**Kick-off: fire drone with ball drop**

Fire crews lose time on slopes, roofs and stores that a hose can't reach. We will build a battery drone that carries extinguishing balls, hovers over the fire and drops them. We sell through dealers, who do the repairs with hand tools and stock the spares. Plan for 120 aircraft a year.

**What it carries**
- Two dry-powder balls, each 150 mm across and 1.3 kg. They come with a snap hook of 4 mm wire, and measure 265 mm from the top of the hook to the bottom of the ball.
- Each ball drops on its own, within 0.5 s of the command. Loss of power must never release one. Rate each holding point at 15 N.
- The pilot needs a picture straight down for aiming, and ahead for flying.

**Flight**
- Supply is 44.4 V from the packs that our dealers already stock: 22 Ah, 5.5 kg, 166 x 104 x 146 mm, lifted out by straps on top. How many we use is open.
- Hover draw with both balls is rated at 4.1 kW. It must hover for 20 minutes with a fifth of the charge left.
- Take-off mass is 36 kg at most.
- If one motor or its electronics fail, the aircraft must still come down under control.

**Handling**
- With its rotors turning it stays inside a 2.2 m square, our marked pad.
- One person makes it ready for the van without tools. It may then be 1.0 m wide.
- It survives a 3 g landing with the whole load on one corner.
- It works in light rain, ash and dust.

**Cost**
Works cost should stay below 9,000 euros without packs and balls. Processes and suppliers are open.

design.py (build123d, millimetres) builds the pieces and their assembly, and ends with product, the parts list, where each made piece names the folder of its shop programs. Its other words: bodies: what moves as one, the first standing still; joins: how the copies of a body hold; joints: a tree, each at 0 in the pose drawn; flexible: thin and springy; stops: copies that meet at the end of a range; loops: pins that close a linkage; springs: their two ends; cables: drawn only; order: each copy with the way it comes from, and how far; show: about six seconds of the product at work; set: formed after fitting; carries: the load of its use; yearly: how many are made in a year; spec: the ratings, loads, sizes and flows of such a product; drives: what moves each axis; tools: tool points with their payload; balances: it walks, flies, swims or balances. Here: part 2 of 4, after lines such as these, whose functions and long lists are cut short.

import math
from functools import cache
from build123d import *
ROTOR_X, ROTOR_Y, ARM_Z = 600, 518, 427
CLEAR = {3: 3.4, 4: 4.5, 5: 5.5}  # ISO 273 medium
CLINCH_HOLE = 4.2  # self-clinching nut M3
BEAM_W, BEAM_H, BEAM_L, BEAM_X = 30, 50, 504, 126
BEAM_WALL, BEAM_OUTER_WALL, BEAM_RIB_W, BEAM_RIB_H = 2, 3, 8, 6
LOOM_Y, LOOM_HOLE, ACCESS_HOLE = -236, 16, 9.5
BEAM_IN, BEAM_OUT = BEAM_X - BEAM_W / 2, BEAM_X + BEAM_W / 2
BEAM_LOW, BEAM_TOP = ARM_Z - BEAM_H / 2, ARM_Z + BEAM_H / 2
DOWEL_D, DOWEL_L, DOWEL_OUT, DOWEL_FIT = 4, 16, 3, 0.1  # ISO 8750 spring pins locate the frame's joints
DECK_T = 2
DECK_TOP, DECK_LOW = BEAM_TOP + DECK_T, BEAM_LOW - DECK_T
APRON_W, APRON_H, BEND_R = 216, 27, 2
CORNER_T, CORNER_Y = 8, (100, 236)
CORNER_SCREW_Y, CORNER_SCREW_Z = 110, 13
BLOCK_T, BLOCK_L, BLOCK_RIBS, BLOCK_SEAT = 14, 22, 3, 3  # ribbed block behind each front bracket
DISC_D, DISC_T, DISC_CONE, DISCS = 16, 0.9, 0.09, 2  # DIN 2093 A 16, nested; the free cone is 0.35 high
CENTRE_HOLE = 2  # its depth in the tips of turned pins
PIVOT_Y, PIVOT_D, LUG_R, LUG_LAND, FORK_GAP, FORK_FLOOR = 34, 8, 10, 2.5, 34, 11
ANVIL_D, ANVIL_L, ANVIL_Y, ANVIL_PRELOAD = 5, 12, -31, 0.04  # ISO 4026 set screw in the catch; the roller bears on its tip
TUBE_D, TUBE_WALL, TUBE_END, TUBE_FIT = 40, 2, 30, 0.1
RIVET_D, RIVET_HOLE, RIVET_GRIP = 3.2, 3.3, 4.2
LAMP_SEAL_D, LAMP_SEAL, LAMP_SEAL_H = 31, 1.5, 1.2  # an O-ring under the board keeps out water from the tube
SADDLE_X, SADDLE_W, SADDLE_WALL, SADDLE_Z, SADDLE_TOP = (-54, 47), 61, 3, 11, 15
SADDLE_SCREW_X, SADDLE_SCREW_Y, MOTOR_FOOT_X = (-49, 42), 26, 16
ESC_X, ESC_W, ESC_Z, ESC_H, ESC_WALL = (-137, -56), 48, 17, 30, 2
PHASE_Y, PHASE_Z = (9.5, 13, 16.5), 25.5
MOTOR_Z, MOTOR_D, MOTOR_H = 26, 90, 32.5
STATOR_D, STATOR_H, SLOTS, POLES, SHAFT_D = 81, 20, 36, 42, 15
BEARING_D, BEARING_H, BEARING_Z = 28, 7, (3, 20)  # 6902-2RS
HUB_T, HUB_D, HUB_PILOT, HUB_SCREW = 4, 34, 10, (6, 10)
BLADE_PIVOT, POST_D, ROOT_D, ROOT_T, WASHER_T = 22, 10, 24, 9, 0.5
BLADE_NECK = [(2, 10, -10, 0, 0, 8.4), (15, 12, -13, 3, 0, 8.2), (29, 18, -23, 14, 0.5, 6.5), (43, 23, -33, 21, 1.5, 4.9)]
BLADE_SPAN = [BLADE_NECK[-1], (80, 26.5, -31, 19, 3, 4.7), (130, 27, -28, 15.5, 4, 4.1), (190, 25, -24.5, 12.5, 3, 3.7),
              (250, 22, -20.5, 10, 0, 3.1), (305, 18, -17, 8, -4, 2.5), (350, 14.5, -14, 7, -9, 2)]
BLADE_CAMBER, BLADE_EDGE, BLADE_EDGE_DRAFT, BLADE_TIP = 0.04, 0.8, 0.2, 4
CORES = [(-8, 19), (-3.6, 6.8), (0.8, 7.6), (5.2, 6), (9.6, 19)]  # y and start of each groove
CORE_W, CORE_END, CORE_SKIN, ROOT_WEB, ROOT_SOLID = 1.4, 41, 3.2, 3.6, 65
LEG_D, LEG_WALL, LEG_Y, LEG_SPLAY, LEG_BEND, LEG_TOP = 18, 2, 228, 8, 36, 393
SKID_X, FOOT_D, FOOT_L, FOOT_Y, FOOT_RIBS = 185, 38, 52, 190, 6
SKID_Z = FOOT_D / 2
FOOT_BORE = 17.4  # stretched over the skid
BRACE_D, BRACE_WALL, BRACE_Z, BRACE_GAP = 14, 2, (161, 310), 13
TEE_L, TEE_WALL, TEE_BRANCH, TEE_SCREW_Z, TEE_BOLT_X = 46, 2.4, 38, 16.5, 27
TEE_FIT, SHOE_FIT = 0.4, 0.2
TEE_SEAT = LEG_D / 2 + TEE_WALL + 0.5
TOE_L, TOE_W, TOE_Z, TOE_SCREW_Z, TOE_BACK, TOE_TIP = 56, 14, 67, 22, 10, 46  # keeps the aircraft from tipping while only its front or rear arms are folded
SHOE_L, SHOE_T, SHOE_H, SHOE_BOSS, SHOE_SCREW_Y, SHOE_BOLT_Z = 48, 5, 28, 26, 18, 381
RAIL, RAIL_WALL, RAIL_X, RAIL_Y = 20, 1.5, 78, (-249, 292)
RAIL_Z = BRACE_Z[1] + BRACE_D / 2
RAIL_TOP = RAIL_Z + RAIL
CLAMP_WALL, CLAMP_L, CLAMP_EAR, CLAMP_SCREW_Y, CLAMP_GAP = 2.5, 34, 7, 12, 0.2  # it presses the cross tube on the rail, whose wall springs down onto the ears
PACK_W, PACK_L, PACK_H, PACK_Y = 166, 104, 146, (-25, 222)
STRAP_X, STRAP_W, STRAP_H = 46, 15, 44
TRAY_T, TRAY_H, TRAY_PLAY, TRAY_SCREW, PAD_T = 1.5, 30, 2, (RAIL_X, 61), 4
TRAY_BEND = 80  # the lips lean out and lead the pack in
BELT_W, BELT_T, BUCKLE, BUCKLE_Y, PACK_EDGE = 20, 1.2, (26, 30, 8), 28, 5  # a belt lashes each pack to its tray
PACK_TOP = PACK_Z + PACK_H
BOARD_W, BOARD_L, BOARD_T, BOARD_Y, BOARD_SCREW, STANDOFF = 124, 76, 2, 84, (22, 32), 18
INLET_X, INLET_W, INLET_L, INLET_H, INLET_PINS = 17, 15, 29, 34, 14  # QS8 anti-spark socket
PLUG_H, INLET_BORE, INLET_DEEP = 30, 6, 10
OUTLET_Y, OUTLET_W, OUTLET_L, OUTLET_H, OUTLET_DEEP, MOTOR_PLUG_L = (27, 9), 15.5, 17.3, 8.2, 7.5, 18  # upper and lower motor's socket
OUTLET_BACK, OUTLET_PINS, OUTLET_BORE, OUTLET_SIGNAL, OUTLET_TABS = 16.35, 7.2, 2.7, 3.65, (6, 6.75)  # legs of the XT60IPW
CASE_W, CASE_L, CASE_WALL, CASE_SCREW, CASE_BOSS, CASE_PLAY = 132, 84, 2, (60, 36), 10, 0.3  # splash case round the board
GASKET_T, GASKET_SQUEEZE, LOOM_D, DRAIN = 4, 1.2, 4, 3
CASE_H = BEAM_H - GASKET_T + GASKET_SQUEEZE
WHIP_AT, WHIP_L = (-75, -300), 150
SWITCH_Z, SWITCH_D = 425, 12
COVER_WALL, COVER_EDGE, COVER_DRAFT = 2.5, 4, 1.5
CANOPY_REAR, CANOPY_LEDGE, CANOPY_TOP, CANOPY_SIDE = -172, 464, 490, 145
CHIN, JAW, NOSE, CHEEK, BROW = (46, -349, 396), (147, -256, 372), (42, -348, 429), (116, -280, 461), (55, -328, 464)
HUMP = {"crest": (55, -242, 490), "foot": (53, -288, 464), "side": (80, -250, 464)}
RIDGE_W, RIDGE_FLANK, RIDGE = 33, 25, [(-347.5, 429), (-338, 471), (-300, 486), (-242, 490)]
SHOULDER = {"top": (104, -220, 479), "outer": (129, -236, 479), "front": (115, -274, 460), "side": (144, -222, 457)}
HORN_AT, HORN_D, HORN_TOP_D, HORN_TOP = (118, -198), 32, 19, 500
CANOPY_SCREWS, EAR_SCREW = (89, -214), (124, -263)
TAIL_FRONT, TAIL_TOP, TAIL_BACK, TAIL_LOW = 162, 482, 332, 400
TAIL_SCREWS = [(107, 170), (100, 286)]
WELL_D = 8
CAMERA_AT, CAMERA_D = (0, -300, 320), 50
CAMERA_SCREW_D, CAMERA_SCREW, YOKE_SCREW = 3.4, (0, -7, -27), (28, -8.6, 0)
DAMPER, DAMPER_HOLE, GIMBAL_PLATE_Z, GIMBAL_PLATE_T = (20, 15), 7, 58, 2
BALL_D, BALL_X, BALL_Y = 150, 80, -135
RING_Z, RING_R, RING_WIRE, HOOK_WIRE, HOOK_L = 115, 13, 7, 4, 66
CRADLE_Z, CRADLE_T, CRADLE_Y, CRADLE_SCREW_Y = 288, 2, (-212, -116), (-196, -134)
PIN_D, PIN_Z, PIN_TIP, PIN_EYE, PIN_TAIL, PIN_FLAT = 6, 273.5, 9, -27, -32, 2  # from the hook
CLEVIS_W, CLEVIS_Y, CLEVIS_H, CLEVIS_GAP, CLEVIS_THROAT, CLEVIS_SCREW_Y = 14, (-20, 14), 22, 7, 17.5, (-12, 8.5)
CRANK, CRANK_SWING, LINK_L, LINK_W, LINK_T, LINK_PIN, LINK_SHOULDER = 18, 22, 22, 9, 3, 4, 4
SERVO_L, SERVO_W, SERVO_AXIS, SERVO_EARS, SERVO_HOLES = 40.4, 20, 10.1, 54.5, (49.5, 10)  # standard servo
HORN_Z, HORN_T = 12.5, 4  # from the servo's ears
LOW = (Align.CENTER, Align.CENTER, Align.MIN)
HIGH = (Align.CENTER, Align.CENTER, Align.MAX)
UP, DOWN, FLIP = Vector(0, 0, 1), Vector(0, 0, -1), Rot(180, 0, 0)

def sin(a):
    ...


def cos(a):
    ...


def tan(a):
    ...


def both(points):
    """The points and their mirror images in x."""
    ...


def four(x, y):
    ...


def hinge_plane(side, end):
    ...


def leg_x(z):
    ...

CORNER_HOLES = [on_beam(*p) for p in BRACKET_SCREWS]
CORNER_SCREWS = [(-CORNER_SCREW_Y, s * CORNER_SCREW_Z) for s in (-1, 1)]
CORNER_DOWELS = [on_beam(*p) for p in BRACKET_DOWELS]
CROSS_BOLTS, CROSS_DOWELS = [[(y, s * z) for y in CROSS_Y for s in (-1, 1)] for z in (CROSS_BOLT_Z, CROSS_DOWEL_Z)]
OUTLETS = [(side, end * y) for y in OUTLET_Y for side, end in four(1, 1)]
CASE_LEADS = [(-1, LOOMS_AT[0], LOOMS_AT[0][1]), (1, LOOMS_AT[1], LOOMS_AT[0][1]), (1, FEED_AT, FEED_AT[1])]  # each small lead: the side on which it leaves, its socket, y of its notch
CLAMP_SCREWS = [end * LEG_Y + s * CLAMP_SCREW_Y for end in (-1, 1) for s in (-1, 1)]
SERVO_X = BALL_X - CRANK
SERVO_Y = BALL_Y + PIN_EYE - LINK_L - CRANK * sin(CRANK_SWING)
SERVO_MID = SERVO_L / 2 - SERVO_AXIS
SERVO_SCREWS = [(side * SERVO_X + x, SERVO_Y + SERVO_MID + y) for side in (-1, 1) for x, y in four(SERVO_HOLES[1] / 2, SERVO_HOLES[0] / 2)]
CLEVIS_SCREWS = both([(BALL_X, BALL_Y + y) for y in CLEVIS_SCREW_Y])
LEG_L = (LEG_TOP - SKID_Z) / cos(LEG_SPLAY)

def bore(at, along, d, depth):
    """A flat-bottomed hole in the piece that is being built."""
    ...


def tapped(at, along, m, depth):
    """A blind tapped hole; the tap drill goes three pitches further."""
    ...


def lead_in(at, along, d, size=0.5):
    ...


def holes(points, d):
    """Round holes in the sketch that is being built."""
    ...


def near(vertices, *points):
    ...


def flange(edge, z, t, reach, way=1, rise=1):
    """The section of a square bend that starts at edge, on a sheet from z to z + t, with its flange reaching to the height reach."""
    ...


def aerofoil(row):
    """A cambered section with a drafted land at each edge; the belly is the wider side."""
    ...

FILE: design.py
def neck_cores():
    with BuildPart() as cores:
        with BuildSketch(Plane.XY.offset(-ROOT_T)):
            for y, start in CORES:
                with Locations(((start + CORE_END) / 2, y)):
                    SlotOverall(CORE_END - start, CORE_W + 2 * ROOT_T * tan(1))
        extrude(amount=2 * ROOT_T, taper=1)
        loft([Pos(0, 0, -CORE_SKIN) * aerofoil(row) for row in BLADE_NECK], mode=Mode.INTERSECT)
    return cores.part


@cache
def make_ccw_blade():
    """Turns anticlockwise seen from above; its origin is its pivot. Blades are weighed and paired within 0.1 g, and each pair is balanced on its hub."""
    r, hole, h, draft = ROOT_D / 2, POST_D / 2 + 0.1, ROOT_T / 2, ROOT_T / 2 * tan(1)
    with BuildPart() as blade:
        loft([aerofoil(row) for row in BLADE_NECK])
        loft([aerofoil(row) for row in BLADE_SPAN])
        tip, lead, trail = BLADE_SPAN[-1][:3]
        with BuildSketch():  # clipped corners of the tip
            for y, way in ((lead, 1), (trail, -1)):
                Polygon((tip + BLADE_TIP, y - way * 1.6 * BLADE_TIP), (tip + BLADE_TIP, y + way * BLADE_TIP), (tip - 2.2 * BLADE_TIP, y + way * BLADE_TIP), align=None)
        extrude(amount=20, dir=UP, both=True, mode=Mode.SUBTRACT)
        Cylinder(r - 1, 2 * ROOT_T, rotation=(0, 0, 180), mode=Mode.SUBTRACT)
        with BuildSketch(Plane.XZ.rotated((0, 0, 180))):  # root eye
            Polygon((hole, h), (r - draft, h), (r, 0), (r - draft, -h), (hole, -h), align=None)
        revolve(axis=Axis.Z)
        with BuildSketch(Plane.XY.offset(h), Plane.XY.offset(-h)):  # every groove runs along the pull, so none is a notch
            SlotArc(Edge.make_circle((hole + r) / 2, start_angle=ROOT_SOLID, end_angle=360 - ROOT_SOLID), CORE_W)
        extrude(amount=h - ROOT_WEB / 2, both=True, mode=Mode.SUBTRACT)
        add(neck_cores(), mode=Mode.SUBTRACT)
    return blade.part


def make_cw_blade():
    with BuildPart() as blade:
        add(mirror(make_ccw_blade(), Plane.XZ, mode=Mode.PRIVATE))
    return blade.part


# ---------------------------------------------------------------- Landing gear
def skid_holes():
    """Through each leg: (distance from the skid, direction, diameter)."""
    tees = [((z - SKID_Z) / cos(LEG_SPLAY) + s * TEE_SCREW_Z, Vector(-1, 0, 0), 3.2) for z in BRACE_Z for s in (-1, 1)]
    toes = [(TOE_Z + s * TOE_SCREW_Z, Vector(-1, 0, 0), 3.2) for s in (-1, 1)]
    return tees + toes + [((SHOE_BOLT_Z - SKID_Z) / cos(LEG_SPLAY), Vector(-cos(LEG_SPLAY), 0, sin(LEG_SPLAY)), 4.1)]


def make_skid():
    """One tube makes a skid and its two legs; +x is outward."""
    with BuildPart() as skid:
        with BuildLine(Plane.YZ):
            FilletPolyline((-LEG_Y, LEG_L), (-LEG_Y, 0), (LEG_Y, 0), (LEG_Y, LEG_L), radius=LEG_BEND)
        with BuildSketch(Plane((0, -LEG_Y, LEG_L))):
            Circle(LEG_D / 2)
            Circle(LEG_D / 2 - LEG_WALL, mode=Mode.SUBTRACT)
        sweep()
        for y in (-LEG_Y, LEG_Y):
            for z, along, d in skid_holes():
                bore(Vector(0, y, z) - along * LEG_D, along, d, 2 * LEG_D)
    return skid.part


def brace_half(level):
    return round(leg_x(BRACE_Z[level]) - BRACE_GAP, 1)


def brace_holes(level):
    """(x, direction, diameter) of the through holes."""
    return [(s * (leg_x(BRACE_Z[level]) - TEE_BOLT_X), Vector(0, 1, 0), 3.2) for s in (-1, 1)]


def make_brace(level):
    with BuildPart() as brace:
        with BuildSketch(Plane.YZ):
            Circle(BRACE_D / 2)
            Circle(BRACE_D / 2 - BRACE_WALL, mode=Mode.SUBTRACT)
        extrude(amount=brace_half(level), both=True)
        for x, along, d in brace_holes(level):
            bore(Vector(x, 0, 0) - along * BRACE_D, along, d, 2 * BRACE_D)
    return brace.part


def make_lower_brace():
    return make_brace(0)


def make_upper_brace():
    return make_brace(1)


TEE_WAY = Vector(-cos(LEG_SPLAY), 0, sin(LEG_SPLAY))  # the branch, in the tee and in the skid


def make_tee():
    with BuildPart() as tee:
        Cylinder(LEG_D / 2 + TEE_WALL, TEE_L)
        chamfer(tee.edges().filter_by(GeomType.CIRCLE), 0.8)
        with Locations(Plane((0, 0, 0), z_dir=TEE_WAY)):
            Cylinder(BRACE_D / 2 + TEE_WALL, TEE_BRANCH, align=LOW)
        with Locations(*[Plane((0, 0, s * TEE_SCREW_Z), z_dir=(1, 0, 0)) for s in (-1, 1)]):
            Cylinder(3.5, 2 * TEE_SEAT)  # seats of the bolts and their nuts
        bore((0, 0, -TEE_L), UP, LEG_D + TEE_FIT, 2 * TEE_L)
        bore(TEE_WAY * (BRACE_GAP - 0.5), TEE_WAY, BRACE_D + TEE_FIT, TEE_BRANCH)
        bore(TEE_WAY * TEE_BOLT_X - Vector(0, LEG_D, 0), (0, 1, 0), 3.2, 2 * LEG_D)
        for s in (-1, 1):
            bore((-TEE_SEAT, 0, s * TEE_SCREW_Z), (1, 0, 0), 3.2, 2 * TEE_SEAT)
    return tee.part


def make_toe():
    """Sits round a leg, whose axis is z; +y points away from the skid's middle. Its sole ends just above the ground."""
    top, sole = TOE_L / 2, 1 - SKID_Z - TOE_Z
    with BuildPart() as toe:
        with BuildSketch(Plane.YZ):
            Polygon((0, top), (14, top), (TOE_TIP, sole + 25), (TOE_TIP, sole), (TOE_BACK, sole), (TOE_BACK, -top), (0, -top), align=None)
        extrude(amount=TOE_W / 2, both=True)
        chamfer(toe.edges().group_by(Axis.Z)[0], 2)
        Cylinder(LEG_D / 2 + TEE_WALL, TOE_L)
        with Locations(*[Plane((0, 0, s * TOE_SCREW_Z), z_dir=(1, 0, 0)) for s in (-1, 1)]):
            Cylinder(3.5, 2 * TEE_SEAT)  # seats of the bolts and their nuts
        bore((0, 0, -TOE_L), UP, LEG_D + TEE_FIT, 2 * TOE_L)
        for s in (-1, 1):
            bore((-TEE_SEAT, 0, s * TOE_SCREW_Z), (1, 0, 0), 3.2, 2 * TEE_SEAT)
    return toe.part


FOOT_BEND = LEG_Y - LEG_BEND - FOOT_Y  # where the skid's bend starts, in the foot


def foot_channel():
    """The room for the skid's bend, open above."""
    with BuildPart() as channel:
        with BuildSketch(Plane.XY.offset(FOOT_BEND)) as section:
            Circle(FOOT_BORE / 2)
            Rectangle(FOOT_BORE, LEG_BEND - 2, align=(Align.CENTER, Align.MIN))
        revolve(axis=Axis((0, LEG_BEND, FOOT_BEND), (-1, 0, 0)), revolution_arc=80)
        extrude(section.sketch, amount=FOOT_BEND, dir=DOWN)
    return channel.part


def make_foot():
    """+z points to the skid's end, where the foot cradles the bend and bears almost under the leg; +y is up."""
    with BuildPart() as foot:
        with BuildSketch(Plane.XZ) as section:
            Rectangle(FOOT_D / 2, FOOT_L, align=(Align.MIN, Align.CENTER))
            chamfer(section.vertices().group_by(Axis.X)[-1], 2)
            with Locations((FOOT_D / 2 - 2, 0)), GridLocations(0, FOOT_L / (FOOT_RIBS + 0.5), 1, FOOT_RIBS - 1):
                Trapezoid(3.6, 4.2, 80, rotation=90, mode=Mode.SUBTRACT)
        revolve(axis=Axis.Z)
        bore((0, 0, 0), DOWN, FOOT_BORE, FOOT_L)
        add(foot_channel(), mode=Mode.SUBTRACT)
    return foot.part


SHOE_LEG = Vector(leg_x(LEG_TOP) - BEAM_X, 0, LEG_TOP - DECK_LOW)  # the leg's end, in the shoe
SHOE_WAY = Vector(sin(LEG_SPLAY), 0, -cos(LEG_SPLAY))
SHOE_BOSS_X = round(leg_x(SHOE_BOLT_Z) - BEAM_X)


def make_leg_shoe():
    """Hangs under the beam's middle; +x is outward."""
    with BuildPart() as shoe:
        with BuildSketch():
            with Locations((SHOE_BOSS_X / 2, 0)):
                RectangleRounded(SHOE_BOSS + SHOE_BOSS_X, SHOE_L, 6)
            holes([(0, s * SHOE_SCREW_Y) for s in (-1, 1)], CLEAR[4])
        extrude(amount=-SHOE_T)
        with BuildSketch():
            with Locations((SHOE_BOSS_X, 0)):
                RectangleRounded(SHOE_BOSS, SHOE_BOSS - 2, 6)
        extrude(amount=-SHOE_H)
        bore(SHOE_LEG, SHOE_WAY, LEG_D + SHOE_FIT, SHOE_H)
        bore((-SHOE_BOSS, 0, SHOE_BOLT_Z - DECK_LOW), (1, 0, 0), 4.1, 3 * SHOE_BOSS)
    return shoe.part


def rail_holes():
    """(entry, direction, diameter, depth); the rail is the same on either side."""
    clamps = [((0, y, way * RAIL / 2), DOWN * way, d, 3) for y in CLAMP_SCREWS for way, d in ((1, 8), (-1, CLEAR[4]))]  # the heads lie inside
    trays = [((0, y + s * TRAY_SCREW[1], RAIL / 2), DOWN, CLEAR[4], RAIL) for y in PACK_Y for s in (-1, 1)]
    return clamps + trays + [((RAIL / 2, y, 0), Vector(-1, 0, 0), CLEAR[4], RAIL) for y in CRADLE_SCREW_Y]


def make_rail():
    with BuildPart() as rail:
        with BuildSketch(Plane.XZ.offset(-RAIL_Y[1])):
            Rectangle(RAIL, RAIL)
            Rectangle(RAIL - 2 * RAIL_WALL, RAIL - 2 * RAIL_WALL, mode=Mode.SUBTRACT)
        extrude(amount=RAIL_Y[1] - RAIL_Y[0])
        for hole in rail_holes():
            bore(*hole)
    return rail.part


def make_rail_clamp():
    """Lies flat: z is the cross tube's axis, and the rail lies at +y."""
    top = BRACE_D / 2 - CLAMP_GAP
    with BuildPart() as clamp:
        with BuildSketch() as face:
            Circle(BRACE_D / 2 + CLAMP_WALL)
            with Locations((0, top)):
                RectangleRounded(CLAMP_L, CLAMP_EAR, 1, align=(Align.CENTER, Align.MAX))
                Rectangle(CLAMP_L, BRACE_D, align=(Align.CENTER, Align.MIN), mode=Mode.SUBTRACT)
            fillet(near(face.vertices(), *both([(BRACE_D / 2 + CLAMP_WALL, top - CLAMP_EAR - 1)])), 4.2)
            SlotCenterPoint((0, top), (0, 0), BRACE_D + TUBE_FIT, mode=Mode.SUBTRACT)
        extrude(amount=RAIL / 2, both=True)
        for x in (-CLAMP_SCREW_Y, CLAMP_SCREW_Y):
            bore((x, top, 0), (0, -1, 0), 4, BRACE_D)
    return clamp.part


TRAY_EDGE = (PACK_W / 2 + TRAY_PLAY - BEND_R, PACK_L / 2 + TRAY_PLAY - BEND_R)  # where its bends start
TRAY_LIPS = ([(-25, 25)], [(-65, -13), (13, 65)])  # along the sides, and along the ends, where the belt passes between them


def tray_face():
    with BuildSketch() as face:
        Rectangle(2 * TRAY_EDGE[0], 2 * TRAY_EDGE[1])
        with Locations(*both([(TRAY_SCREW[0] - 1, 0)])):  # ears, so that no screw lies under the pack
            RectangleRounded(2 * (TRAY_EDGE[0] - TRAY_SCREW[0] + 1), 2 * TRAY_SCREW[1] + 14, 3)
        holes(four(*TRAY_SCREW), CLEAR[4])
        with GridLocations(76, 0, 2, 1):
            RectangleRounded(30, 70, 3, mode=Mode.SUBTRACT)
    return face.sketch


def tray_lip(edge):
    """The section of a lip whose bend starts at edge; it is as long as a square one of TRAY_H."""
    centre, out, up = Vector(edge, TRAY_T + BEND_R), Vector(sin(TRAY_BEND), -cos(TRAY_BEND)), Vector(cos(TRAY_BEND), sin(TRAY_BEND)) * (TRAY_H - TRAY_T - BEND_R)
    inner, outer = centre + out * BEND_R, centre + out * (BEND_R + TRAY_T)
    with BuildSketch() as section:
        with BuildLine():
            for radius in (BEND_R, BEND_R + TRAY_T):
                CenterArc(centre, radius, -90, TRAY_BEND)
            Line((edge, 0), (edge, TRAY_T))
            Polyline(outer, outer + up, inner + up, inner)
        make_face()
    return section.sketch


def make_pack_tray():
    with BuildPart() as tray:
        extrude(tray_face(), amount=TRAY_T, dir=UP)
        for quarter in range(4):
            for start, end in TRAY_LIPS[quarter % 2]:
                plane = Plane.XZ.rotated((0, 0, 90 * quarter)).offset((start + end) / 2)
                extrude(plane * tray_lip(TRAY_EDGE[quarter % 2]), amount=(end - start) / 2, both=True)
    return tray.part


def make_pack_pad():
    with BuildPart() as pad:
        with BuildSketch():
            RectangleRounded(PACK_W - 4, PACK_L - 4, 8)
        extrude(amount=PAD_T)
    return pad.part


INLET_PADS = [[(side * INLET_X, way * INLET_PINS / 2) for way in (1, -1)] for side in (-1, 1)]  # plus, minus
OUTLET_X = BOARD_W / 2 - OUTLET_BACK  # of the power pins


def make_distribution_board():
    with BuildPart() as board:
        with BuildSketch():
            Rectangle(BOARD_W, BOARD_L)
            holes(four(*BOARD_SCREW), 3.2)
            holes(sum(INLET_PADS, []), INLET_BORE)
            for side, y in OUTLETS:
                with Locations(Location((side * OUTLET_X, y), 90 - 90 * side)):
                    holes([(0, s * OUTLET_PINS / 2) for s in (-1, 1)], OUTLET_BORE)
                    with Locations((OUTLET_SIGNAL, 0)):
                        SlotOverall(2, 1, rotation=90, mode=Mode.SUBTRACT)
                    with Locations(*[(OUTLET_TABS[0], s * OUTLET_TABS[1]) for s in (-1, 1)]):
                        SlotOverall(1.7, 0.6, mode=Mode.SUBTRACT)  # anchor tabs
        extrude(amount=BOARD_T)
    return board.part


def make_board_case():
    """Four walls between the tail floor and the rear deck's gasket; the motor plugs fill its windows."""
    with BuildPart() as case:
        with BuildSketch():
            RectangleRounded(CASE_W, CASE_L, 2 + CASE_WALL)
            RectangleRounded(CASE_W - 2 * CASE_WALL, CASE_L - 2 * CASE_WALL, 2, mode=Mode.SUBTRACT)
        extrude(amount=CASE_H)
        with BuildSketch():
            with Locations(*four(*CASE_SCREW)):
                RectangleRounded(10, 10, 3)
        extrude(amount=CASE_BOSS)
        for x, y in four(*CASE_SCREW):
            bore((x, y, 0), UP, 2.3, CASE_BOSS)
        with Locations(*[(side * CASE_W / 2, y, STANDOFF + BOARD_T + OUTLET_H / 2) for side, y in OUTLETS]):
            Box(3 * CASE_WALL, OUTLET_W + 2 * CASE_PLAY, OUTLET_H + 2 * CASE_PLAY, mode=Mode.SUBTRACT)
        for side, socket, y in CASE_LEADS:  # the gasket closes these notches on the leads and grips them
            with BuildSketch(Plane.YZ.offset(side * CASE_W / 2)):
                with Locations((y, CASE_H)):
                    SlotOverall(2 * (LOOM_D + GASKET_SQUEEZE) + 0.2, LOOM_D + 0.2, rotation=90)
            extrude(amount=2 * CASE_WALL, both=True, mode=Mode.SUBTRACT)
    return case.part


def make_case_gasket():
    """Sticks under the rear deck, and hugs the pack sockets."""
    with BuildPart() as gasket:
        with BuildSketch():
            RectangleRounded(CASE_W + 4, CASE_L, 4)
            with Locations(*both([(INLET_X, 0)])):
                add(keyed(INLET_W - 0.6, INLET_L - 0.6, 3), mode=Mode.SUBTRACT)
        extrude(amount=GASKET_T)
    return gasket.part


# ---------------------------------------------------------------- Covers
def facet(a, b, c, inside):
    normal = (Vector(b) - Vector(a)).cross(Vector(c) - Vector(a)).normalized()
    return Vector(a), normal if normal.dot(Vector(a) - Vector(inside)) > 0 else -normal


def across(a, b, inside):
    """The facet through a and b that runs straight across the aircraft."""
    return facet(a, b, Vector(a) + Vector(1, 0, 0), inside)


def other_side(facets):
    return [(Vector(-x, y, z), Vector(-n.X, n.Y, n.Z)) for (x, y, z), n in facets]


def mirrored(facets):
    return facets + other_side([(p, n) for p, n in facets if abs(n.X) > 1e-6])


def faceted(facets, inset=0, edge=0):
    """The convex body behind the facets (point, outward normal), less inset, with its edges rounded."""
    body = Solid.make_box(1000, 1000, 400, Plane((-500, -500, 250)))
    for point, normal in facets:
        body = body.split(Plane(Vector(point) - Vector(normal) * (inset + edge), z_dir=normal), Keep.BOTTOM)
    return body.offset_3d([], edge) if edge else body


def upright(point, x, y):
    """A drafted wall through a point, facing x, y."""
    return point, Vector(x, y, tan(COVER_DRAFT)).normalized()


def canopy_blocks():
    """Nose, hump, ridge and the two shoulders."""
    rear, floor = upright((0, CANOPY_REAR, DECK_TOP), 0, 1), ((0, 0, DECK_TOP - 12), DOWN)
    core = (0, -230, 430)
    cheek, side = facet(CHIN, JAW, CHEEK, core), upright((CANOPY_SIDE, 0, DECK_TOP), 1, 0)
    nose = mirrored([((0, 0, 340), DOWN), rear, ((0, 0, CANOPY_LEDGE), UP), side, across(CHIN, NOSE, core), across(NOSE, BROW, core),
                     cheek, facet(NOSE, CHEEK, BROW, core), facet((CANOPY_SIDE, -200, 457), (CANOPY_SIDE, -250, 457), (131, -200, CANOPY_LEDGE), core)])
    within = [(Vector(p) - n * 0.2, n) for p, n in (cheek, side, rear, across(CHIN, NOSE, core))]  # nothing overhangs the nose's walls
    core, (crest, foot, flank) = (0, -210, 460), HUMP.values()
    hump = mirrored([floor, within[2], ((0, 0, CANOPY_TOP), UP), across(crest, foot, core), facet(crest, foot, flank, core), facet(crest, flank, (flank[0], CANOPY_REAR, flank[2]), core)])
    core, line = (0, -290, 440), [(0, y, z) for y, z in RIDGE]
    crests = [across(a, b, core) for a, b in zip(line, line[1:])]
    ridge = mirrored([((0, 0, 410), DOWN), upright((0, RIDGE[-1][0] + 12, CANOPY_TOP), 0, 1), ((0, 0, CANOPY_TOP - 0.2), UP), within[3],
                      *crests, *[(p + Vector(RIDGE_W / 2, 0, 0), n * sin(RIDGE_FLANK) + Vector(cos(RIDGE_FLANK), 0, 0)) for p, n in crests]])
    core, (top, outer, front, flank) = (120, -205, 460), SHOULDER.values()
    shoulder = [floor, ((0, 0, top[2]), UP), facet(top, outer, front, core), facet(outer, front, flank, core), facet(outer, flank, (flank[0], CANOPY_REAR, flank[2]), core),
                facet(top, (top[0], CANOPY_REAR, top[2]), (top[0] - 6, top[1], CANOPY_LEDGE), core), *within[:3], upright((0, front[1] + 4, front[2]), 0, -1)]
    return [nose, hump, ridge, shoulder, other_side(shoulder)]


def wells(points, floor, inset, toward=(0, 0)):
    """Sinks drafted screw wells into a cover's body, down to a floor that lies on the frame; with toward they are open to that side."""
    for x, y in points:
        way = Vector(math.copysign(toward[0], x), toward[1])
        with BuildSketch(Plane.XY.offset(floor + COVER_WALL - inset)) as outline:
            with Locations((x, y)):
                SlotCenterPoint(way / 2, way, WELL_D + 2 * inset) if way.length else Circle(WELL_D / 2 + inset)
        extrude(outline.sketch, amount=CANOPY_TOP - floor, dir=UP, taper=-COVER_DRAFT, mode=Mode.SUBTRACT)


def canopy_body(inset):
    """The solid under the canopy's skin, less inset."""
    with BuildPart() as body:
        for block in canopy_blocks():
            add(faceted(block, inset, 0 if inset else COVER_EDGE))
        with BuildPart(mode=Mode.PRIVATE) as horn:  # aerial seats
            Cone(HORN_D / 2 - inset, HORN_TOP_D / 2 - 0.85 * inset, HORN_TOP - CANOPY_LEDGE - inset, align=LOW)
            fillet(horn.edges().sort_by(Axis.Z)[-1], COVER_EDGE - inset)
        with Locations(*both([(*HORN_AT, CANOPY_LEDGE)])):
            add(horn.part)
        wells(both([CANOPY_SCREWS]), DECK_TOP, inset)
        wells(both([EAR_SCREW]), BEAM_LOW, inset, (30, 0))
    return body.part


def under_rim(line):
    """All that lies under a cover's rim, which is given from the side as (y, z)."""
    with BuildPart() as room:
        with BuildSketch(Plane.YZ):
            Polygon(*line, (line[-1][0], 300), (line[0][0], 300), align=None)
        extrude(amount=200, both=True)
    return room.part


CHIN_FALL = (JAW[2] - CHIN[2]) / (JAW[1] - CHIN[1])
CANOPY_RIM = [(CHIN[1] - 40, CHIN[2] - 40 * CHIN_FALL), (JAW[1] - 1, JAW[2] - CHIN_FALL), (-BEAM_L / 2 - 1, DECK_TOP), (CANOPY_REAR + 40, DECK_TOP)]
TAIL_RIM = [(TAIL_FRONT - 40, DECK_TOP), (BEAM_L / 2 + 2, DECK_TOP), (BEAM_L / 2 + 5, TAIL_LOW), (TAIL_BACK + 40, TAIL_LOW)]


def cover_shell(body, rim, screws):
    with BuildPart() as cover:
        add(body(0))
        add(body(COVER_WALL), mode=Mode.SUBTRACT)
        add(under_rim(rim), mode=Mode.SUBTRACT)
        for spot in screws:
            bore(spot, UP, CLEAR[3] + 0.2, COVER_WALL)
    return cover.part


CANOPY_FEET = both([(*CANOPY_SCREWS, DECK_TOP), (*EAR_SCREW, BEAM_LOW)])
TAIL_FEET = both([(*spot, DECK_TOP) for spot in TAIL_SCREWS])


def make_canopy():
    return cover_shell(canopy_body, CANOPY_RIM, CANOPY_FEET)


def tail_body(inset):
    """The solid under the tail cover's skin, less inset."""
    core, side, crown = (0, 240, 450), BEAM_OUT + 1, TAIL_TOP - 13
    facets = mirrored([((0, 0, TAIL_LOW - 20), DOWN), upright((0, TAIL_FRONT, DECK_TOP), 0, -1), ((0, 0, TAIL_TOP), UP), upright((side, 0, DECK_TOP), 1, 0),
                       upright((0, TAIL_BACK, SWITCH_Z), 0, 1), facet((side, TAIL_FRONT, crown), (128, TAIL_FRONT, TAIL_TOP), (118, 294, TAIL_TOP), core),
                       upright((side, 266, DECK_TOP), cos(33), sin(33)),
                       across((0, 296, TAIL_TOP), (0, TAIL_BACK, 452), core)])
    with BuildPart() as body:
        add(faceted(facets, inset, 0 if inset else COVER_EDGE))
        with BuildSketch(Plane.XY.offset(DECK_TOP)):  # the rear pack stands in this slot
            with Locations((0, PACK_Y[1] - 20)):
                RectangleRounded(PACK_W + 4 + 2 * inset, PACK_L + 48 + 2 * inset, 4 + inset)
        extrude(amount=40, taper=-COVER_DRAFT, mode=Mode.SUBTRACT)
        wells(both(TAIL_SCREWS[:1]), DECK_TOP, inset, (0, -12))
        wells(both(TAIL_SCREWS[1:]), DECK_TOP, inset)
    return body.part


SWITCH_PLANE = Plane((0, TAIL_BACK, SWITCH_Z), x_dir=(1, 0, 0), z_dir=upright(None, 0, 1)[1])


def make_tail_cover():
    with BuildPart() as cover:
        add(cover_shell(tail_body, TAIL_RIM, TAIL_FEET))
        bore(SWITCH_PLANE.origin, -SWITCH_PLANE.z_dir, SWITCH_D + 0.2, 2 * COVER_WALL)
    return cover.part


# ---------------------------------------------------------------- Release
CRADLE_EDGE = RAIL_X + RAIL / 2 - BEND_R
CRADLE_H = RAIL_TOP - 2 - CRADLE_Z


def cradle_face():
    with BuildSketch() as face:
        with Locations((0, sum(CRADLE_Y) / 2)):
            Rectangle(2 * CRADLE_EDGE, CRADLE_Y[1] - CRADLE_Y[0])
            RectangleRounded(64, 56, 8, mode=Mode.SUBTRACT)
        with Locations(*both([(SERVO_X, SERVO_Y + SERVO_MID)])):
            Rectangle(SERVO_W + 0.6, SERVO_L + 0.6, mode=Mode.SUBTRACT)
        holes(SERVO_SCREWS, CLEAR[3])
        holes(CLEVIS_SCREWS, CLEAR[4])
    return face.sketch


def make_release_cradle():
    with BuildPart() as cradle:
        extrude(cradle_face(), amount=CRADLE_T, dir=UP)
        for way in (-1, 1):
            extrude(Plane.XZ.offset(-CRADLE_Y[1]) * flange(way * CRADLE_EDGE, 0, CRADLE_T, CRADLE_H, way), amount=CRADLE_Y[1] - CRADLE_Y[0], dir=(0, -1, 0))
        for y in CRADLE_SCREW_Y:
            bore((-BEAM_X, y, RAIL_Z + RAIL / 2 - CRADLE_Z), (1, 0, 0), CLEAR[4], 2 * BEAM_X)
    return cradle.part


def make_clevis():
    """Hangs from z = 0, with its gap at y = 0."""
    with BuildPart() as clevis:
        with BuildSketch(Plane.YZ) as side:
            with Locations((sum(CLEVIS_Y) / 2, -CLEVIS_H / 2)):
                Rectangle(CLEVIS_Y[1] - CLEVIS_Y[0], CLEVIS_H)
            with Locations((0, -CLEVIS_H)):
                SlotOverall(2 * CLEVIS_THROAT, CLEVIS_GAP, rotation=90, mode=Mode.SUBTRACT)
            chamfer(side.vertices().group_by(Axis.Y)[0], 1.5)
        extrude(amount=CLEVIS_W / 2, both=True)
        bore((0, CLEVIS_Y[0], PIN_Z - CRADLE_Z), (0, 1, 0), PIN_D, CLEVIS_Y[1] - CLEVIS_Y[0])
        lead_in((0, CLEVIS_Y[0], PIN_Z - CRADLE_Z), (0, 1, 0), PIN_D)
        for y in CLEVIS_SCREW_Y:
            tapped((0, y, 0), DOWN, 4, 7.5)
    return clevis.part


def make_release_pin():
    """Along y, as in the clevis."""
    with BuildPart() as pin:
        with BuildSketch(Plane.XZ.offset(-PIN_TIP)):
            Circle(PIN_D / 2 - 0.03)
        extrude(amount=PIN_TIP - PIN_TAIL)
        chamfer(pin.edges().filter_by(GeomType.CIRCLE), 0.6)
        with Locations(Plane.XZ.offset(-PIN_TIP)):
            Cone(CENTRE_HOLE * tan(30), 0, CENTRE_HOLE, align=LOW, mode=Mode.SUBTRACT)
        with Locations((0, PIN_EYE + 5.5, -PIN_FLAT)):
            Box(PIN_D, 20, PIN_D, align=(Align.CENTER, Align.MAX, Align.MAX), mode=Mode.SUBTRACT)
        bore((0, PIN_EYE, PIN_D), DOWN, 3, 2 * PIN_D)
    return pin.part


def make_release_link():
    with BuildPart() as link:
        with BuildSketch():
            SlotCenterToCenter(LINK_L, LINK_W)
            holes(both([(LINK_L / 2, 0)]), LINK_PIN + 0.05)
        extrude(amount=LINK_T / 2, both=True)
    return link.part

# ---------------------------------------------------------------- Bought units
def make_motor_base():
    foot = MOTOR_Z - SADDLE_TOP
    with BuildPart() as base:
        with BuildSketch():
            Circle(MOTOR_D / 2 - 1)
            Circle(MOTOR_D / 2 - 5, mode=Mode.SUBTRACT)
            Circle(BEARING_D / 2 + 5)
            for x, y in both([(MOTOR_FOOT_X, SADDLE_SCREW_Y)]):
                Rectangle(MOTOR_D - 6, 9, rotation=math.degrees(math.atan2(y, x)))
            Rectangle(MOTOR_D - 6, 5)
        extrude(amount=3)
        Cylinder(BEARING_D / 2 + 3, BEARING_Z[1] + BEARING_H, align=LOW)
        with Locations(*[(x, y, 0) for x, y in four(MOTOR_FOOT_X, SADDLE_SCREW_Y)]):
            Cylinder(4, foot, align=HIGH)
        with Locations((-MOTOR_D / 2 + 7, PHASE_Y[1], 0)):
            Box(8, 11, 5, mode=Mode.ADD)  # lead boss
        bore((0, 0, 0), UP, BEARING_D - 3, MOTOR_H)
        bore((0, 0, 0), UP, BEARING_D, BEARING_Z[0] + BEARING_H)
        bore((0, 0, BEARING_Z[1]), UP, BEARING_D, BEARING_H)
        for x, y in four(MOTOR_FOOT_X, SADDLE_SCREW_Y):
            bore((x, y, -foot), UP, 4, foot)
    return base.part


def make_motor_stator():
    low, yoke = 5.5, 27
    with BuildPart() as stator:
        with BuildSketch(Plane.XY.offset(low)):
            Circle(yoke)
            Circle(BEARING_D / 2 + 3, mode=Mode.SUBTRACT)
            with PolarLocations((yoke + STATOR_D / 2 - 1.2) / 2, SLOTS):
                Rectangle(STATOR_D / 2 - yoke + 1, 2.6)
        extrude(amount=STATOR_H)
        with Locations((0, 0, low + STATOR_H / 2)), PolarLocations(yoke + 6.5, SLOTS):
            Box(11, 4.4, STATOR_H + 4)  # coils
    return stator.part


def make_motor_can():
    with BuildPart() as can:
        with BuildSketch(Plane.XY.offset(3.5)):
            Circle(MOTOR_D / 2)
            Circle(MOTOR_D / 2 - 2, mode=Mode.SUBTRACT)
        extrude(amount=22.5)
        with Locations((0, 0, 15.5)), PolarLocations(STATOR_D / 2 + 1.7, POLES):
            Box(2.6, 4.8, STATOR_H)  # magnets
    return can.part


def make_motor_cap():
    r = MOTOR_D / 2
    with BuildPart() as cap:
        with BuildSketch(Plane.XZ):
            Polygon((SHAFT_D / 2, 27.2), (9, 27.2), (9, 27.6), (18, 27.6), (20, 28.6), (r - 4, 28), (r - 2, 26), (r, 26), (r, 29), (r - 1, 30),
                    (HUB_D / 2 + 3, MOTOR_H - 0.8), (HUB_D / 2, MOTOR_H), (SHAFT_D / 2, MOTOR_H), align=None)
        revolve(axis=Axis.Z)
        with Locations((0, 0, 27.2)), PolarLocations(r - 1.5, 12):
            Box(7, 12, 1.4, mode=Mode.SUBTRACT)  # vents under the rim
        for x, y in four(*HUB_SCREW):
            bore((x, y, MOTOR_H), DOWN, 3, 6)
    return cap.part


def make_motor_shaft():
    with BuildPart() as shaft:
        with BuildSketch(Plane.XZ):
            r = SHAFT_D / 2
            Polygon((0, 0.6), (9, 0.6), (9, BEARING_Z[0] - 0.05), (r - 0.02, BEARING_Z[0] - 0.05), (r - 0.02, 27.2), (r, 27.2), (r, MOTOR_H), (HUB_PILOT / 2 - 0.02, MOTOR_H),
                    (HUB_PILOT / 2 - 0.02, MOTOR_H + 3), (HUB_PILOT / 2 - 0.5, MOTOR_H + 3.5), (0, MOTOR_H + 3.5), align=None)
        revolve(axis=Axis.Z)
    return shaft.part


def make_motor_bearing():
    with BuildPart() as bearing:
        add(make_ring(SHAFT_D, BEARING_D, BEARING_H))
        with Locations((0, 0, -0.5), (0, 0, BEARING_H - 0.5)):
            add(make_ring(SHAFT_D + 4, BEARING_D - 4, 1), mode=Mode.SUBTRACT)  # seals
    return bearing.part


def make_controller():
    """Potted power stage; z = 0 lies on the housing's ceiling."""
    with BuildPart() as module:
        with BuildSketch():
            with Locations((sum(ESC_X) / 2, 0)):
                RectangleRounded(ESC_X[1] - ESC_X[0] - 2 * ESC_WALL - 1, ESC_W - 2 * ESC_WALL - 1, 5)
        extrude(amount=-7)
        with Locations(*[Location((-76, y, -8), (0, 90, 0)) for y in (-14, -4)]):
            Cylinder(3.5, 20)  # bus capacitors
        with Locations((-63, PHASE_Y[1], -7)):
            Box(6, 11, 4.5, align=HIGH)  # phase terminals
    return module.part


def make_pack():
    with BuildPart() as pack:
        Box(PACK_W, PACK_L, PACK_H, align=LOW)
        fillet(pack.edges().filter_by(Axis.Z), 8)
        fillet(pack.edges().group_by(Axis.Z)[-1], PACK_EDGE)
        with BuildSketch(Plane.XY.offset(PACK_H)):
            with Locations(*both([(STRAP_X - 2, 0)])):
                RectangleRounded(56, 66, 22)
        extrude(amount=-12, mode=Mode.SUBTRACT)
        with BuildSketch(Plane.XY.offset(PACK_H - 24)):  # edge of the top wrap
            Rectangle(PACK_W + 2, PACK_L + 2)
            RectangleRounded(PACK_W - 1.6, PACK_L - 1.6, 7.2, mode=Mode.SUBTRACT)
        extrude(amount=1.5, mode=Mode.SUBTRACT)
    return pack.part


def make_pack_cells():
    """The black end of the cell stack, seen in the two openings of the wrap."""
    with BuildPart() as cells:
        with BuildSketch():
            RectangleRounded(55.6, 65.6, 21.8)
        extrude(amount=8)
        with Locations((0, 0, 8)), GridLocations(0, 11, 1, 5):
            Box(60, 1.5, 2, mode=Mode.SUBTRACT)
    return cells.part


def make_pack_strap():
    with BuildPart() as strap:
        with BuildSketch(Plane.YZ):
            Ellipse(27, STRAP_H)
            Ellipse(26, STRAP_H - 1, mode=Mode.SUBTRACT)
            split(bisect_by=Plane.XZ, keep=Keep.BOTTOM)
        extrude(amount=STRAP_W / 2, both=True)
    return strap.part


def make_pack_belt():
    """Drawn tight round pack and tray; z = 0 is the tray's underside."""
    with BuildPart() as belt:
        with BuildSketch(Plane.YZ):
            with BuildSketch(mode=Mode.PRIVATE) as load:
                Rectangle(PACK_L, PACK_TOP - RAIL_TOP, align=(Align.CENTER, Align.MIN))
                fillet(load.vertices().group_by(Axis.Y)[-1], PACK_EDGE)
            offset(load.sketch, BELT_T)
            add(load.sketch, mode=Mode.SUBTRACT)
        extrude(amount=BELT_W / 2, both=True)
    return belt.part


def make_belt_buckle():
    width, length, height = BUCKLE
    with BuildPart() as buckle:
        with BuildSketch(Plane.YZ):
            RectangleRounded(length, height, 3, align=(Align.CENTER, Align.MIN))
        extrude(amount=width / 2, both=True)
        with Locations((0, 0, 2)):
            Box(BELT_W + 1, length, height, align=LOW, mode=Mode.SUBTRACT)
        with BuildSketch(Plane.YZ):
            with Locations((length / 4, height - 3)):
                Circle(2.5)
                Rectangle(0.6 * length, 2, align=(Align.MAX, Align.MIN))  # thumb lever
        extrude(amount=BELT_W / 2 + 1, both=True)
    return buckle.part


def make_case(length, width, height, edge=3, ears=0):
    """A plain electronics case, with screw ears if it has any."""
    with BuildPart() as case:
        with BuildSketch():
            RectangleRounded(length, width, edge)
        extrude(amount=height)
        chamfer(case.edges().group_by(Axis.Z)[-1], 1)
        if ears:
            with BuildSketch():
                SlotCenterToCenter(2 * ears, 8)
                holes(both([(ears, 0)]), CLEAR[3])
            extrude(amount=2)
    return case.part


def make_cell_alarm():
    with BuildPart() as alarm:
        add(make_case(36, 24, 11, 1.5))
        for x in (-9, 9):
            bore((x, 12, 5.5), (0, -1, 0), 7, 2)  # sounders
    return alarm.part


def make_gnss_receiver():
    with BuildPart() as puck:
        Cylinder(25, 16, align=LOW)
        fillet(puck.edges().sort_by(Axis.Z)[-1], 5)
    return puck.part


def make_whip():
    with BuildPart() as whip:
        Cylinder(3.175, DECK_T + 7, align=LOW)  # SMA bulkhead, 1/4-36
        Cylinder(5, 24, align=HIGH)
        Cone(2, 3.2, WHIP_L, align=HIGH)
    return whip.part


def make_whip_nut():
    with BuildPart() as nut:
        with BuildSketch():
            RegularPolygon(4, 6, major_radius=False)
            Circle(3.175, mode=Mode.SUBTRACT)
        extrude(amount=2)
    return nut.part


def make_arming_switch():
    with BuildPart() as switch:
        Cylinder(SWITCH_D / 2, 18, align=HIGH)
        Cylinder(SWITCH_D / 2 + 1.5, 1.5, align=LOW)
        Cylinder(4, 3, align=LOW)
    return switch.part


def make_switch_nut():
    with BuildPart() as nut:
        with BuildSketch():
            RegularPolygon(7.5, 6, major_radius=False)
            Circle(SWITCH_D / 2, mode=Mode.SUBTRACT)
        extrude(amount=2.5)
    return nut.part


def keyed(width, length, cut):
    """The outline of a polarised power connector; its cut corners lie at the minus pin."""
    with BuildSketch() as outline:
        Rectangle(width, length)
        chamfer(outline.vertices().group_by(Axis.Y)[0], cut)
    return outline.sketch


def make_socket(width, length, height, deep):
    with BuildPart() as socket:
        extrude(keyed(width, length, 3), amount=height)
        extrude(Pos(0, 0, height) * keyed(width - 2.4, length - 2.4, 2.4), amount=-deep, mode=Mode.SUBTRACT)
    return socket.part


def make_plug(width, length, height, deep):
    with BuildPart() as plug:
        extrude(keyed(width, length, 3), amount=height)
        extrude(keyed(width - 2.36, length - 2.36, 2.4), amount=0.5 - deep)
        with Locations(*[(s * width / 2, 0, height * k / 5) for s in (-1, 1) for k in (2, 3, 4)]):
            Box(1, length, 1.2, mode=Mode.SUBTRACT)  # finger grips
    return plug.part


def make_damper():
    """Silicone ball damper; z = 0 is the underside of the nose floor."""
    gap, neck = DECK_LOW - CAMERA_AT[2] - GIMBAL_PLATE_Z - GIMBAL_PLATE_T, DAMPER_HOLE / 2
    with BuildPart() as damper:
        with BuildSketch(Plane.XZ):
            with BuildLine():
                Polyline((5, 0), (neck, 0), (neck, DECK_T), (5, DECK_T), (4, DECK_T + 2), (2, DECK_T + 2), (2, -gap - GIMBAL_PLATE_T - 3), (4.5, -gap - GIMBAL_PLATE_T - 3),
                         (5.5, -gap - GIMBAL_PLATE_T), (neck, -gap - GIMBAL_PLATE_T), (neck, -gap), (5, -gap))
                ThreePointArc((5, -gap), (8, -gap / 2), (5, 0))
            make_face()
        revolve(axis=Axis.Z)
    return damper.part


def make_gimbal_base():
    """The gimbal's pieces have their origin at the camera's centre."""
    with BuildPart() as base:
        with BuildSketch(Plane.XY.offset(GIMBAL_PLATE_Z)):
            RectangleRounded(2 * DAMPER[0] + 14, 2 * DAMPER[1] + 14, 7)
            holes(four(*DAMPER), DAMPER_HOLE)
        extrude(amount=GIMBAL_PLATE_T)
        with Locations((0, 0, GIMBAL_PLATE_Z)):
            Cylinder(14, 13, align=HIGH)  # yaw stator
        bore((0, 0, GIMBAL_PLATE_Z - 13), UP, 8.1, 8)
    return base.part


def make_gimbal_yaw_arm():
    with BuildPart() as arm:
        with Locations((0, 0, 34)):
            Cylinder(13, 10.8, align=LOW)
            Cylinder(4, 18, align=LOW)
        with BuildSketch(Plane.YZ) as side:
            Polygon((0, 34), (34, 34), (43, 24), (43, 0), (50, 0), (50, 27), (37, 41), (0, 41), align=None)
        extrude(amount=7, both=True)
        with Locations(Plane((0, 40.2, 0), z_dir=(0, 1, 0))):
            Cylinder(12, 11, align=LOW)  # roll stator
        bore((0, 40.2, 0), (0, 1, 0), 6.1, 7)
    return arm.part


def make_gimbal_yoke():
    r = CAMERA_D / 2
    with BuildPart() as yoke:
        with BuildSketch():
            with Locations((0, 10)):
                RectangleRounded(2 * r + 10, 60, 16)
                RectangleRounded(2 * r + 2, 50, 12, mode=Mode.SUBTRACT)
            split(bisect_by=Plane.XZ, keep=Keep.BOTTOM)
        extrude(amount=5, both=True)
        for s in (-1, 1):
            with Locations(Plane((s * (r + 0.2), 0, 0), z_dir=(s, 0, 0))):
                Cone(11, 8, 6, align=LOW)  # pitch motor and bearing
            bore((s * (r + 0.2), 0, 0), (s, 0, 0), 6.1, 4)
            bore((s * YOKE_SCREW[0], *YOKE_SCREW[1:]), (0, -1, 0), CAMERA_SCREW_D + 0.2, 4)
        with Locations(Plane((0, 40, 0), z_dir=(0, 1, 0))):
            Cylinder(3, 6.5, align=LOW)
    return yoke.part


def make_camera():
    r = CAMERA_D / 2
    with BuildPart() as camera:
        Sphere(r, rotation=(0, 90, 0))
        with Locations(Plane.YZ):
            Cylinder(3, 2 * r + 7)
        with Locations(Plane.XZ):
            Cylinder(10, r + 2, align=LOW)  # lens barrel
            with Locations((0, -r - 1, 0)):
                Cylinder(5, 14)  # case screw boss
        bore((0, -r - 2, 0), (0, 1, 0), 15, 3)
    return camera.part


def make_camera_glass():
    with BuildPart() as glass:
        Cylinder(7.5, 1.5, align=LOW)
    return glass.part


def make_camera_screw():
    """The head of one of the gimbal's case screws."""
    with BuildPart() as head:
        Cylinder(CAMERA_SCREW_D / 2, 1.3, align=LOW)
        fillet(head.edges().sort_by(Axis.Z)[-1], 0.6)
        with BuildSketch(Plane.XY.offset(0.5)):
            RegularPolygon(0.65, 6, major_radius=False)
        extrude(amount=1, mode=Mode.SUBTRACT)
    return head.part


def make_servo_case():
    """Standard servo: z = 0 is the underside of its ears, its longer end lies at -x."""
    with BuildPart() as case:
        with BuildSketch(Plane.XY.offset(-26.7)):
            with Locations((-SERVO_MID, 0)):
                RectangleRounded(SERVO_L, SERVO_W, 1)
        extrude(amount=36.7)
        with BuildSketch():
            with Locations((-SERVO_MID, 0)):
                RectangleRounded(SERVO_EARS, SERVO_W, 1.6)
                holes(four(SERVO_HOLES[0] / 2, SERVO_HOLES[1] / 2), 4.4)
        extrude(amount=2.5)
        Cylinder(6.5, 11.6, align=LOW)
        bore((0, 0, 11.6), DOWN, 6, 3)
    return case.part


def make_servo_horn():
    """The output shaft with its alloy arm on the 25-tooth spline."""
    with BuildPart() as horn:
        with BuildSketch(Plane.XY.offset(HORN_Z)):
            Circle(6)
            SlotCenterPoint((CRANK / 2, 0), (CRANK, 0), 8)
            holes([(CRANK, 0)], 3)
        extrude(amount=HORN_T)
        with Locations((0, 0, 9)):
            Cylinder(2.95, HORN_Z + HORN_T - 7.2, align=LOW)
    return horn.part


def make_ball():
    r = BALL_D / 2
    with BuildPart() as ball:
        with BuildSketch(Plane.XZ):
            Circle(r)
            with BuildSketch() as cap:
                Circle(r + 1.2)
                with Locations((0, 0.68 * r)):
                    Rectangle(BALL_D, r, align=(Align.CENTER, Align.MIN), mode=Mode.INTERSECT)
            Polygon((0, r / 2), (r * sin(35), r * cos(35)), (0, (r + 1) / cos(35)), align=None)
            with Locations((0, r + 8)):
                RectangleRounded(22, 26, 4)
            split(bisect_by=Plane.YZ)
        revolve(axis=Axis.Z)
        with Locations(Location((0, 0, RING_Z), (0, 90, 0))):
            Torus(RING_R, RING_WIRE / 2)
        with Locations((0, 0, r + 20)):
            Cylinder(3.2, RING_Z - RING_R - r - 20, align=LOW)
    return ball.part


def make_hook():
    small, big = PIN_D / 2 + HOOK_WIRE / 2 + 0.5, 11
    low = big - HOOK_L
    lean = math.degrees(math.asin((big - small) / (-small - low)))
    with BuildPart() as hook:
        with BuildLine(Plane.XZ):
            top = CenterArc((0, -small), small, lean, 180 - 2 * lean)
            bottom = CenterArc((0, low), big, 180 - lean, 180 + 2 * lean)
            Line(top @ 1, bottom @ 0)
            Line(bottom @ 1, top @ 0)
        with BuildSketch(Plane.YZ):
            Circle(HOOK_WIRE / 2)
        sweep()
    return hook.part


# ---------------------------------------------------------------- Standard parts
def make_ring(inside, outside, height):
    with BuildPart() as ring:
        Cylinder(outside / 2, height, align=LOW)
        Cylinder(inside / 2, height, align=LOW, mode=Mode.SUBTRACT)
    return ring.part


def make_screw(standard, d, length):
    """z = 0 bears on the work, and the shank points down."""
    head, high, key = {"ISO4762": {3: (5.5, 3, 2.5), 4: (7, 4, 3), 5: (8.5, 5, 4)}, "ISO7380": {3: (5.7, 1.65, 2), 4: (7.6, 2.2, 2.5)},
                       "ISO10642": {4: (8.96, 0, 2.5)}, "TAPPING": {2.9: (5.5, 2.4, 2)}}[standard][d]
    with BuildPart() as screw:
        with BuildSketch(Plane.XZ):
            r, tip = d / 2, 0.8 * d if standard == "TAPPING" else 0.12 * d
            shank = [(0, -length), (0.3 if standard == "TAPPING" else r - tip, -length), (r, tip - length)]
            if standard == "ISO10642":
                Polygon(*shank, (r, r - head / 2), (head / 2, 0), (0, 0), align=None)
            elif standard == "ISO4762":
                Polygon(*shank, (r, 0), (head / 2, 0), (head / 2, 0.9 * high), (head / 2 - 0.1 * high, high), (0, high), align=None)
            else:
                with BuildLine():
                    Polyline((key * 0.65, high), (0, high), *shank, (r, 0), (head / 2, 0), (head / 2, 0.2 * high))
                    RadiusArc((head / 2, 0.2 * high), (key * 0.65, high), -0.6 * head)
                make_face()
        revolve(axis=Axis.Z)
        with BuildSketch(Plane.XY.offset(high)):
            RegularPolygon(key / 2, 6, major_radius=False)
        extrude(amount=-0.4 * d, mode=Mode.SUBTRACT)
    return screw.part


def make_lock_nut(m):
    flats, high = {3: (5.5, 4), 4: (7, 5), 8: (13, 9.2)}[m]
    with BuildPart() as nut:
        with BuildSketch():
            RegularPolygon(flats / 2, 6, major_radius=False)
        extrude(amount=0.72 * high)
        Cylinder(0.47 * flats, high, align=LOW)
        Cylinder(m / 2, high, align=LOW, mode=Mode.SUBTRACT)
    return nut.part


def make_link_screw():
    """Shoulder screw 4 x 4, M3."""
    with BuildPart() as screw:
        Cylinder(3.5, 3, align=LOW)
        chamfer(screw.edges().sort_by(Axis.Z)[-1], 0.4)
        Cylinder(LINK_PIN / 2 - 0.015, LINK_SHOULDER, align=HIGH)
        Cylinder(1.5, LINK_SHOULDER + 4, align=HIGH)
        with BuildSketch(Plane.XY.offset(3)):
            RegularPolygon(1, 6, major_radius=False)
        extrude(amount=-1.5, mode=Mode.SUBTRACT)
    return screw.part


def make_catch_screw():
    """ISO 4026 with a flat point; z = 0 is its socket end."""
    with BuildPart() as screw:
        Cylinder(ANVIL_D / 2, ANVIL_L, align=HIGH)
        chamfer(screw.edges().sort_by(Axis.Z)[0], 0.15 * ANVIL_D)
        with BuildSketch():
            RegularPolygon(ANVIL_D / 4, 6, major_radius=False)
        extrude(amount=-3, mode=Mode.SUBTRACT)
    return screw.part


def make_disc_spring():
    """As fitted; its outer edge stands on z = 0."""
    with BuildPart() as disc:
        with BuildSketch(Plane.XZ):
            Polygon((DISC_D / 2, 0), (DISC_D / 2, DISC_T), (PIVOT_D / 2 + 0.1, DISC_CONE + DISC_T), (PIVOT_D / 2 + 0.1, DISC_CONE), align=None)
        revolve(axis=Axis.Z)
    return disc.part


def make_spring_pin(d, length):
    with BuildPart() as pin:
        Cylinder(d / 2, length, align=LOW)
        chamfer(pin.edges().filter_by(GeomType.CIRCLE), 0.2 * d, 0.05 * d, reference=pin.faces().filter_by(GeomType.CYLINDER)[0])
        Cylinder(0.3 * d, length, align=LOW, mode=Mode.SUBTRACT)
    return pin.part


def make_clinch_nut():
    """z = 0 lies on the sheet."""
    with BuildPart() as nut:
        Cylinder(3.15, 1.5, align=LOW)
        Cylinder(CLINCH_HOLE / 2, 0.9, align=HIGH)
        Cylinder(1.5, 3, mode=Mode.SUBTRACT)
    return nut.part


def make_rivet():
    """ISO 15983 blind rivet as set, with the stub of its mandrel; z = 0 is the underside of its head."""
    r, back = RIVET_D / 2, -RIVET_GRIP
    with BuildPart() as rivet:
        with BuildSketch(Plane.XZ):
            with BuildLine():
                Polyline((1, 1.3), (1, 0.4), (0, 0.4), (0, back - 4.4), (r, back - 4), (2.3, back - 1.3), (2.2, back - 0.2), (r, back), (r, 0), (3.35, 0), (3.35, 0.45))
                RadiusArc((3.35, 0.45), (1, 1.3), -6)
            make_face()
        revolve(axis=Axis.Z)
    return rivet.part


def make_lamp_seal():
    with BuildPart() as ring:
        Torus((LAMP_SEAL_D - LAMP_SEAL) / 2, LAMP_SEAL / 2)
    return ring.part


def make_grommet():
    """For a 2 mm wall, which lies between z = 0 and 2."""
    with BuildPart() as grommet:
        with Locations((0, 0, -1.5)):
            add(make_ring(LOOM_HOLE - 3, LOOM_HOLE + 3, DECK_T + 3))
        add(make_ring(LOOM_HOLE, LOOM_HOLE + 4, DECK_T), mode=Mode.SUBTRACT)
    return grommet.part


def make_standoff():
    with BuildPart() as standoff:
        with BuildSketch():
            RegularPolygon(2.75, 6, major_radius=False)
            Circle(1.5, mode=Mode.SUBTRACT)
        extrude(amount=STANDOFF)
    return standoff.part


# ---------------------------------------------------------------- Where every copy goes, and in what order
PLACES, BODIES = {}, {"frame": []}
JOINS, JOINTS, STOPS, LOOPS, SPRINGS, DRIVES, TOOLS = [], [], [], [], [], [], []
CORNERS = {"front right": (1, -1), "front left": (-1, -1), "rear right": (1, 1), "rear left": (-1, 1)}
ROTOR_ANGLE = {"front right": (46.5, 44.5), "front left": (133, 139), "rear right": (129, 131), "rear left": (54, 50)}  # upper, lower; from +x
BLADE_LEAD = {"front left lower blade 1": 4, "front left lower blade 2": -4.5}
ACROSS, ALONG = Vector(1, 0, 0), Vector(0, 1, 0)


def put(piece, at, body="frame"):
    """Notes one more copy of a piece, and gives its name."""
    PLACES.setdefault(piece, []).append(at)
    name = f"{piece}-{len(PLACES[piece])}"
    BODIES.setdefault(body, []).append(name)
    return name


def facing(at, way):
    return Plane(at, z_dir=way).location


def turned(at, way):
    """A direction of the place at, seen from the aircraft."""
    return (at * Pos(way)).position - at.position


def point(at, *xyz):
    return (at * Pos(*xyz)).position


def step(names, way=None, travel=40):
    names = [names] if isinstance(names, str) else list(names)
    return {"put": names} if way is None else {"put": names, "from": way, "travel": travel}


def group(name, steps, way=None, travel=100):
    return [{"group": name, "steps": steps}, step("@" + name, way, travel)]


def fasten(piece, spots, way, at=Location(), body="frame", travel=30):
    """A step that puts a screw, nut or washer on each spot, from the side way."""
    return step([put(piece, at * facing(spot, way), body) for spot in spots], turned(at, way), travel)


def pressed(pins, host):
    """The same step, with its copies pressed into the host."""
    JOINS.extend([pin, host, "press"] for pin in pins["put"])
    return pins


def hinge(name, on, at, axis, limits=None, **more):
    JOINTS.append({"name": name, "type": "hinge", "on": on, "moves": name, "at": at, "axis": axis, **({"range": list(limits)} if limits else {}), **more})


def line_hole(wall, at, way):
    """A step that pushes a grommet into a wall's cable hole."""
    grommets = fasten("Grommet", [at], way, travel=12)
    JOINS.append([grommets["put"][0], wall, "snap"])
    return grommets


def clinched(name, sheet, spots, z, way, travel=40, more=()):
    """Steps that press nuts into a sheet's underside, and then put the sheet on."""
    return group(name, [step(sheet), pressed(fasten("Clinch nut", [(x, y, z) for x, y in spots], DOWN, travel=10), sheet), *more], way, travel)


def lay_side(name, side, beam):
    """Bolts a beam to the cross members, and its two corner plates and hinge brackets to the beam."""
    out, wall = ACROSS * side, side * (BEAM_OUT - BEAM_OUTER_WALL)
    steps = [fasten("Cap screw M5x10", [(side * (BEAM_IN + BEAM_WALL), y, ARM_Z + z) for y, z in CROSS_BOLTS], out, travel=60)]
    for end in (-1, 1):
        plate = put("Corner plate", Plane((side * (BEAM_OUT + CORNER_T / 2), 0, ARM_Z), x_dir=(0, -end, 0), z_dir=(1, 0, 0)).location)
        dowels = pressed(fasten("Frame pin", [(side * (BEAM_OUT - DOWEL_OUT), -end * y, ARM_Z - end * z) for y, z in CORNER_DOWELS], out), plate)
        steps += [*group(plate.lower(), [step(plate), dowels], out, 40), fasten("Cap screw M5x10", [(wall, -end * y, ARM_Z + z) for y, z in CORNER_SCREWS], -out, travel=60)]
        BRACKETS[side, end] = put(f"{name.capitalize()} bracket", hinge_plane(side, end).location)
        steps += [step(BRACKETS[side, end], out), fasten("Cap screw M5x20", [(wall, -end * y, ARM_Z - end * z) for y, z in CORNER_HOLES], -out, travel=60)]
    block = Pos(side * (BEAM_OUT + CORNER_T), -CORNER_SCREW_Y, ARM_Z) * Rot(0, 0, 90 - 90 * side)
    steps += [step(put("Corner block", block), out), fasten("Cap screw M5x10", [(BLOCK_SEAT, 0, 0)], ACROSS, block)]
    return steps + [line_hole(beam, (side * (BEAM_IN + BEAM_WALL), LOOM_Y, ARM_Z), -out)]
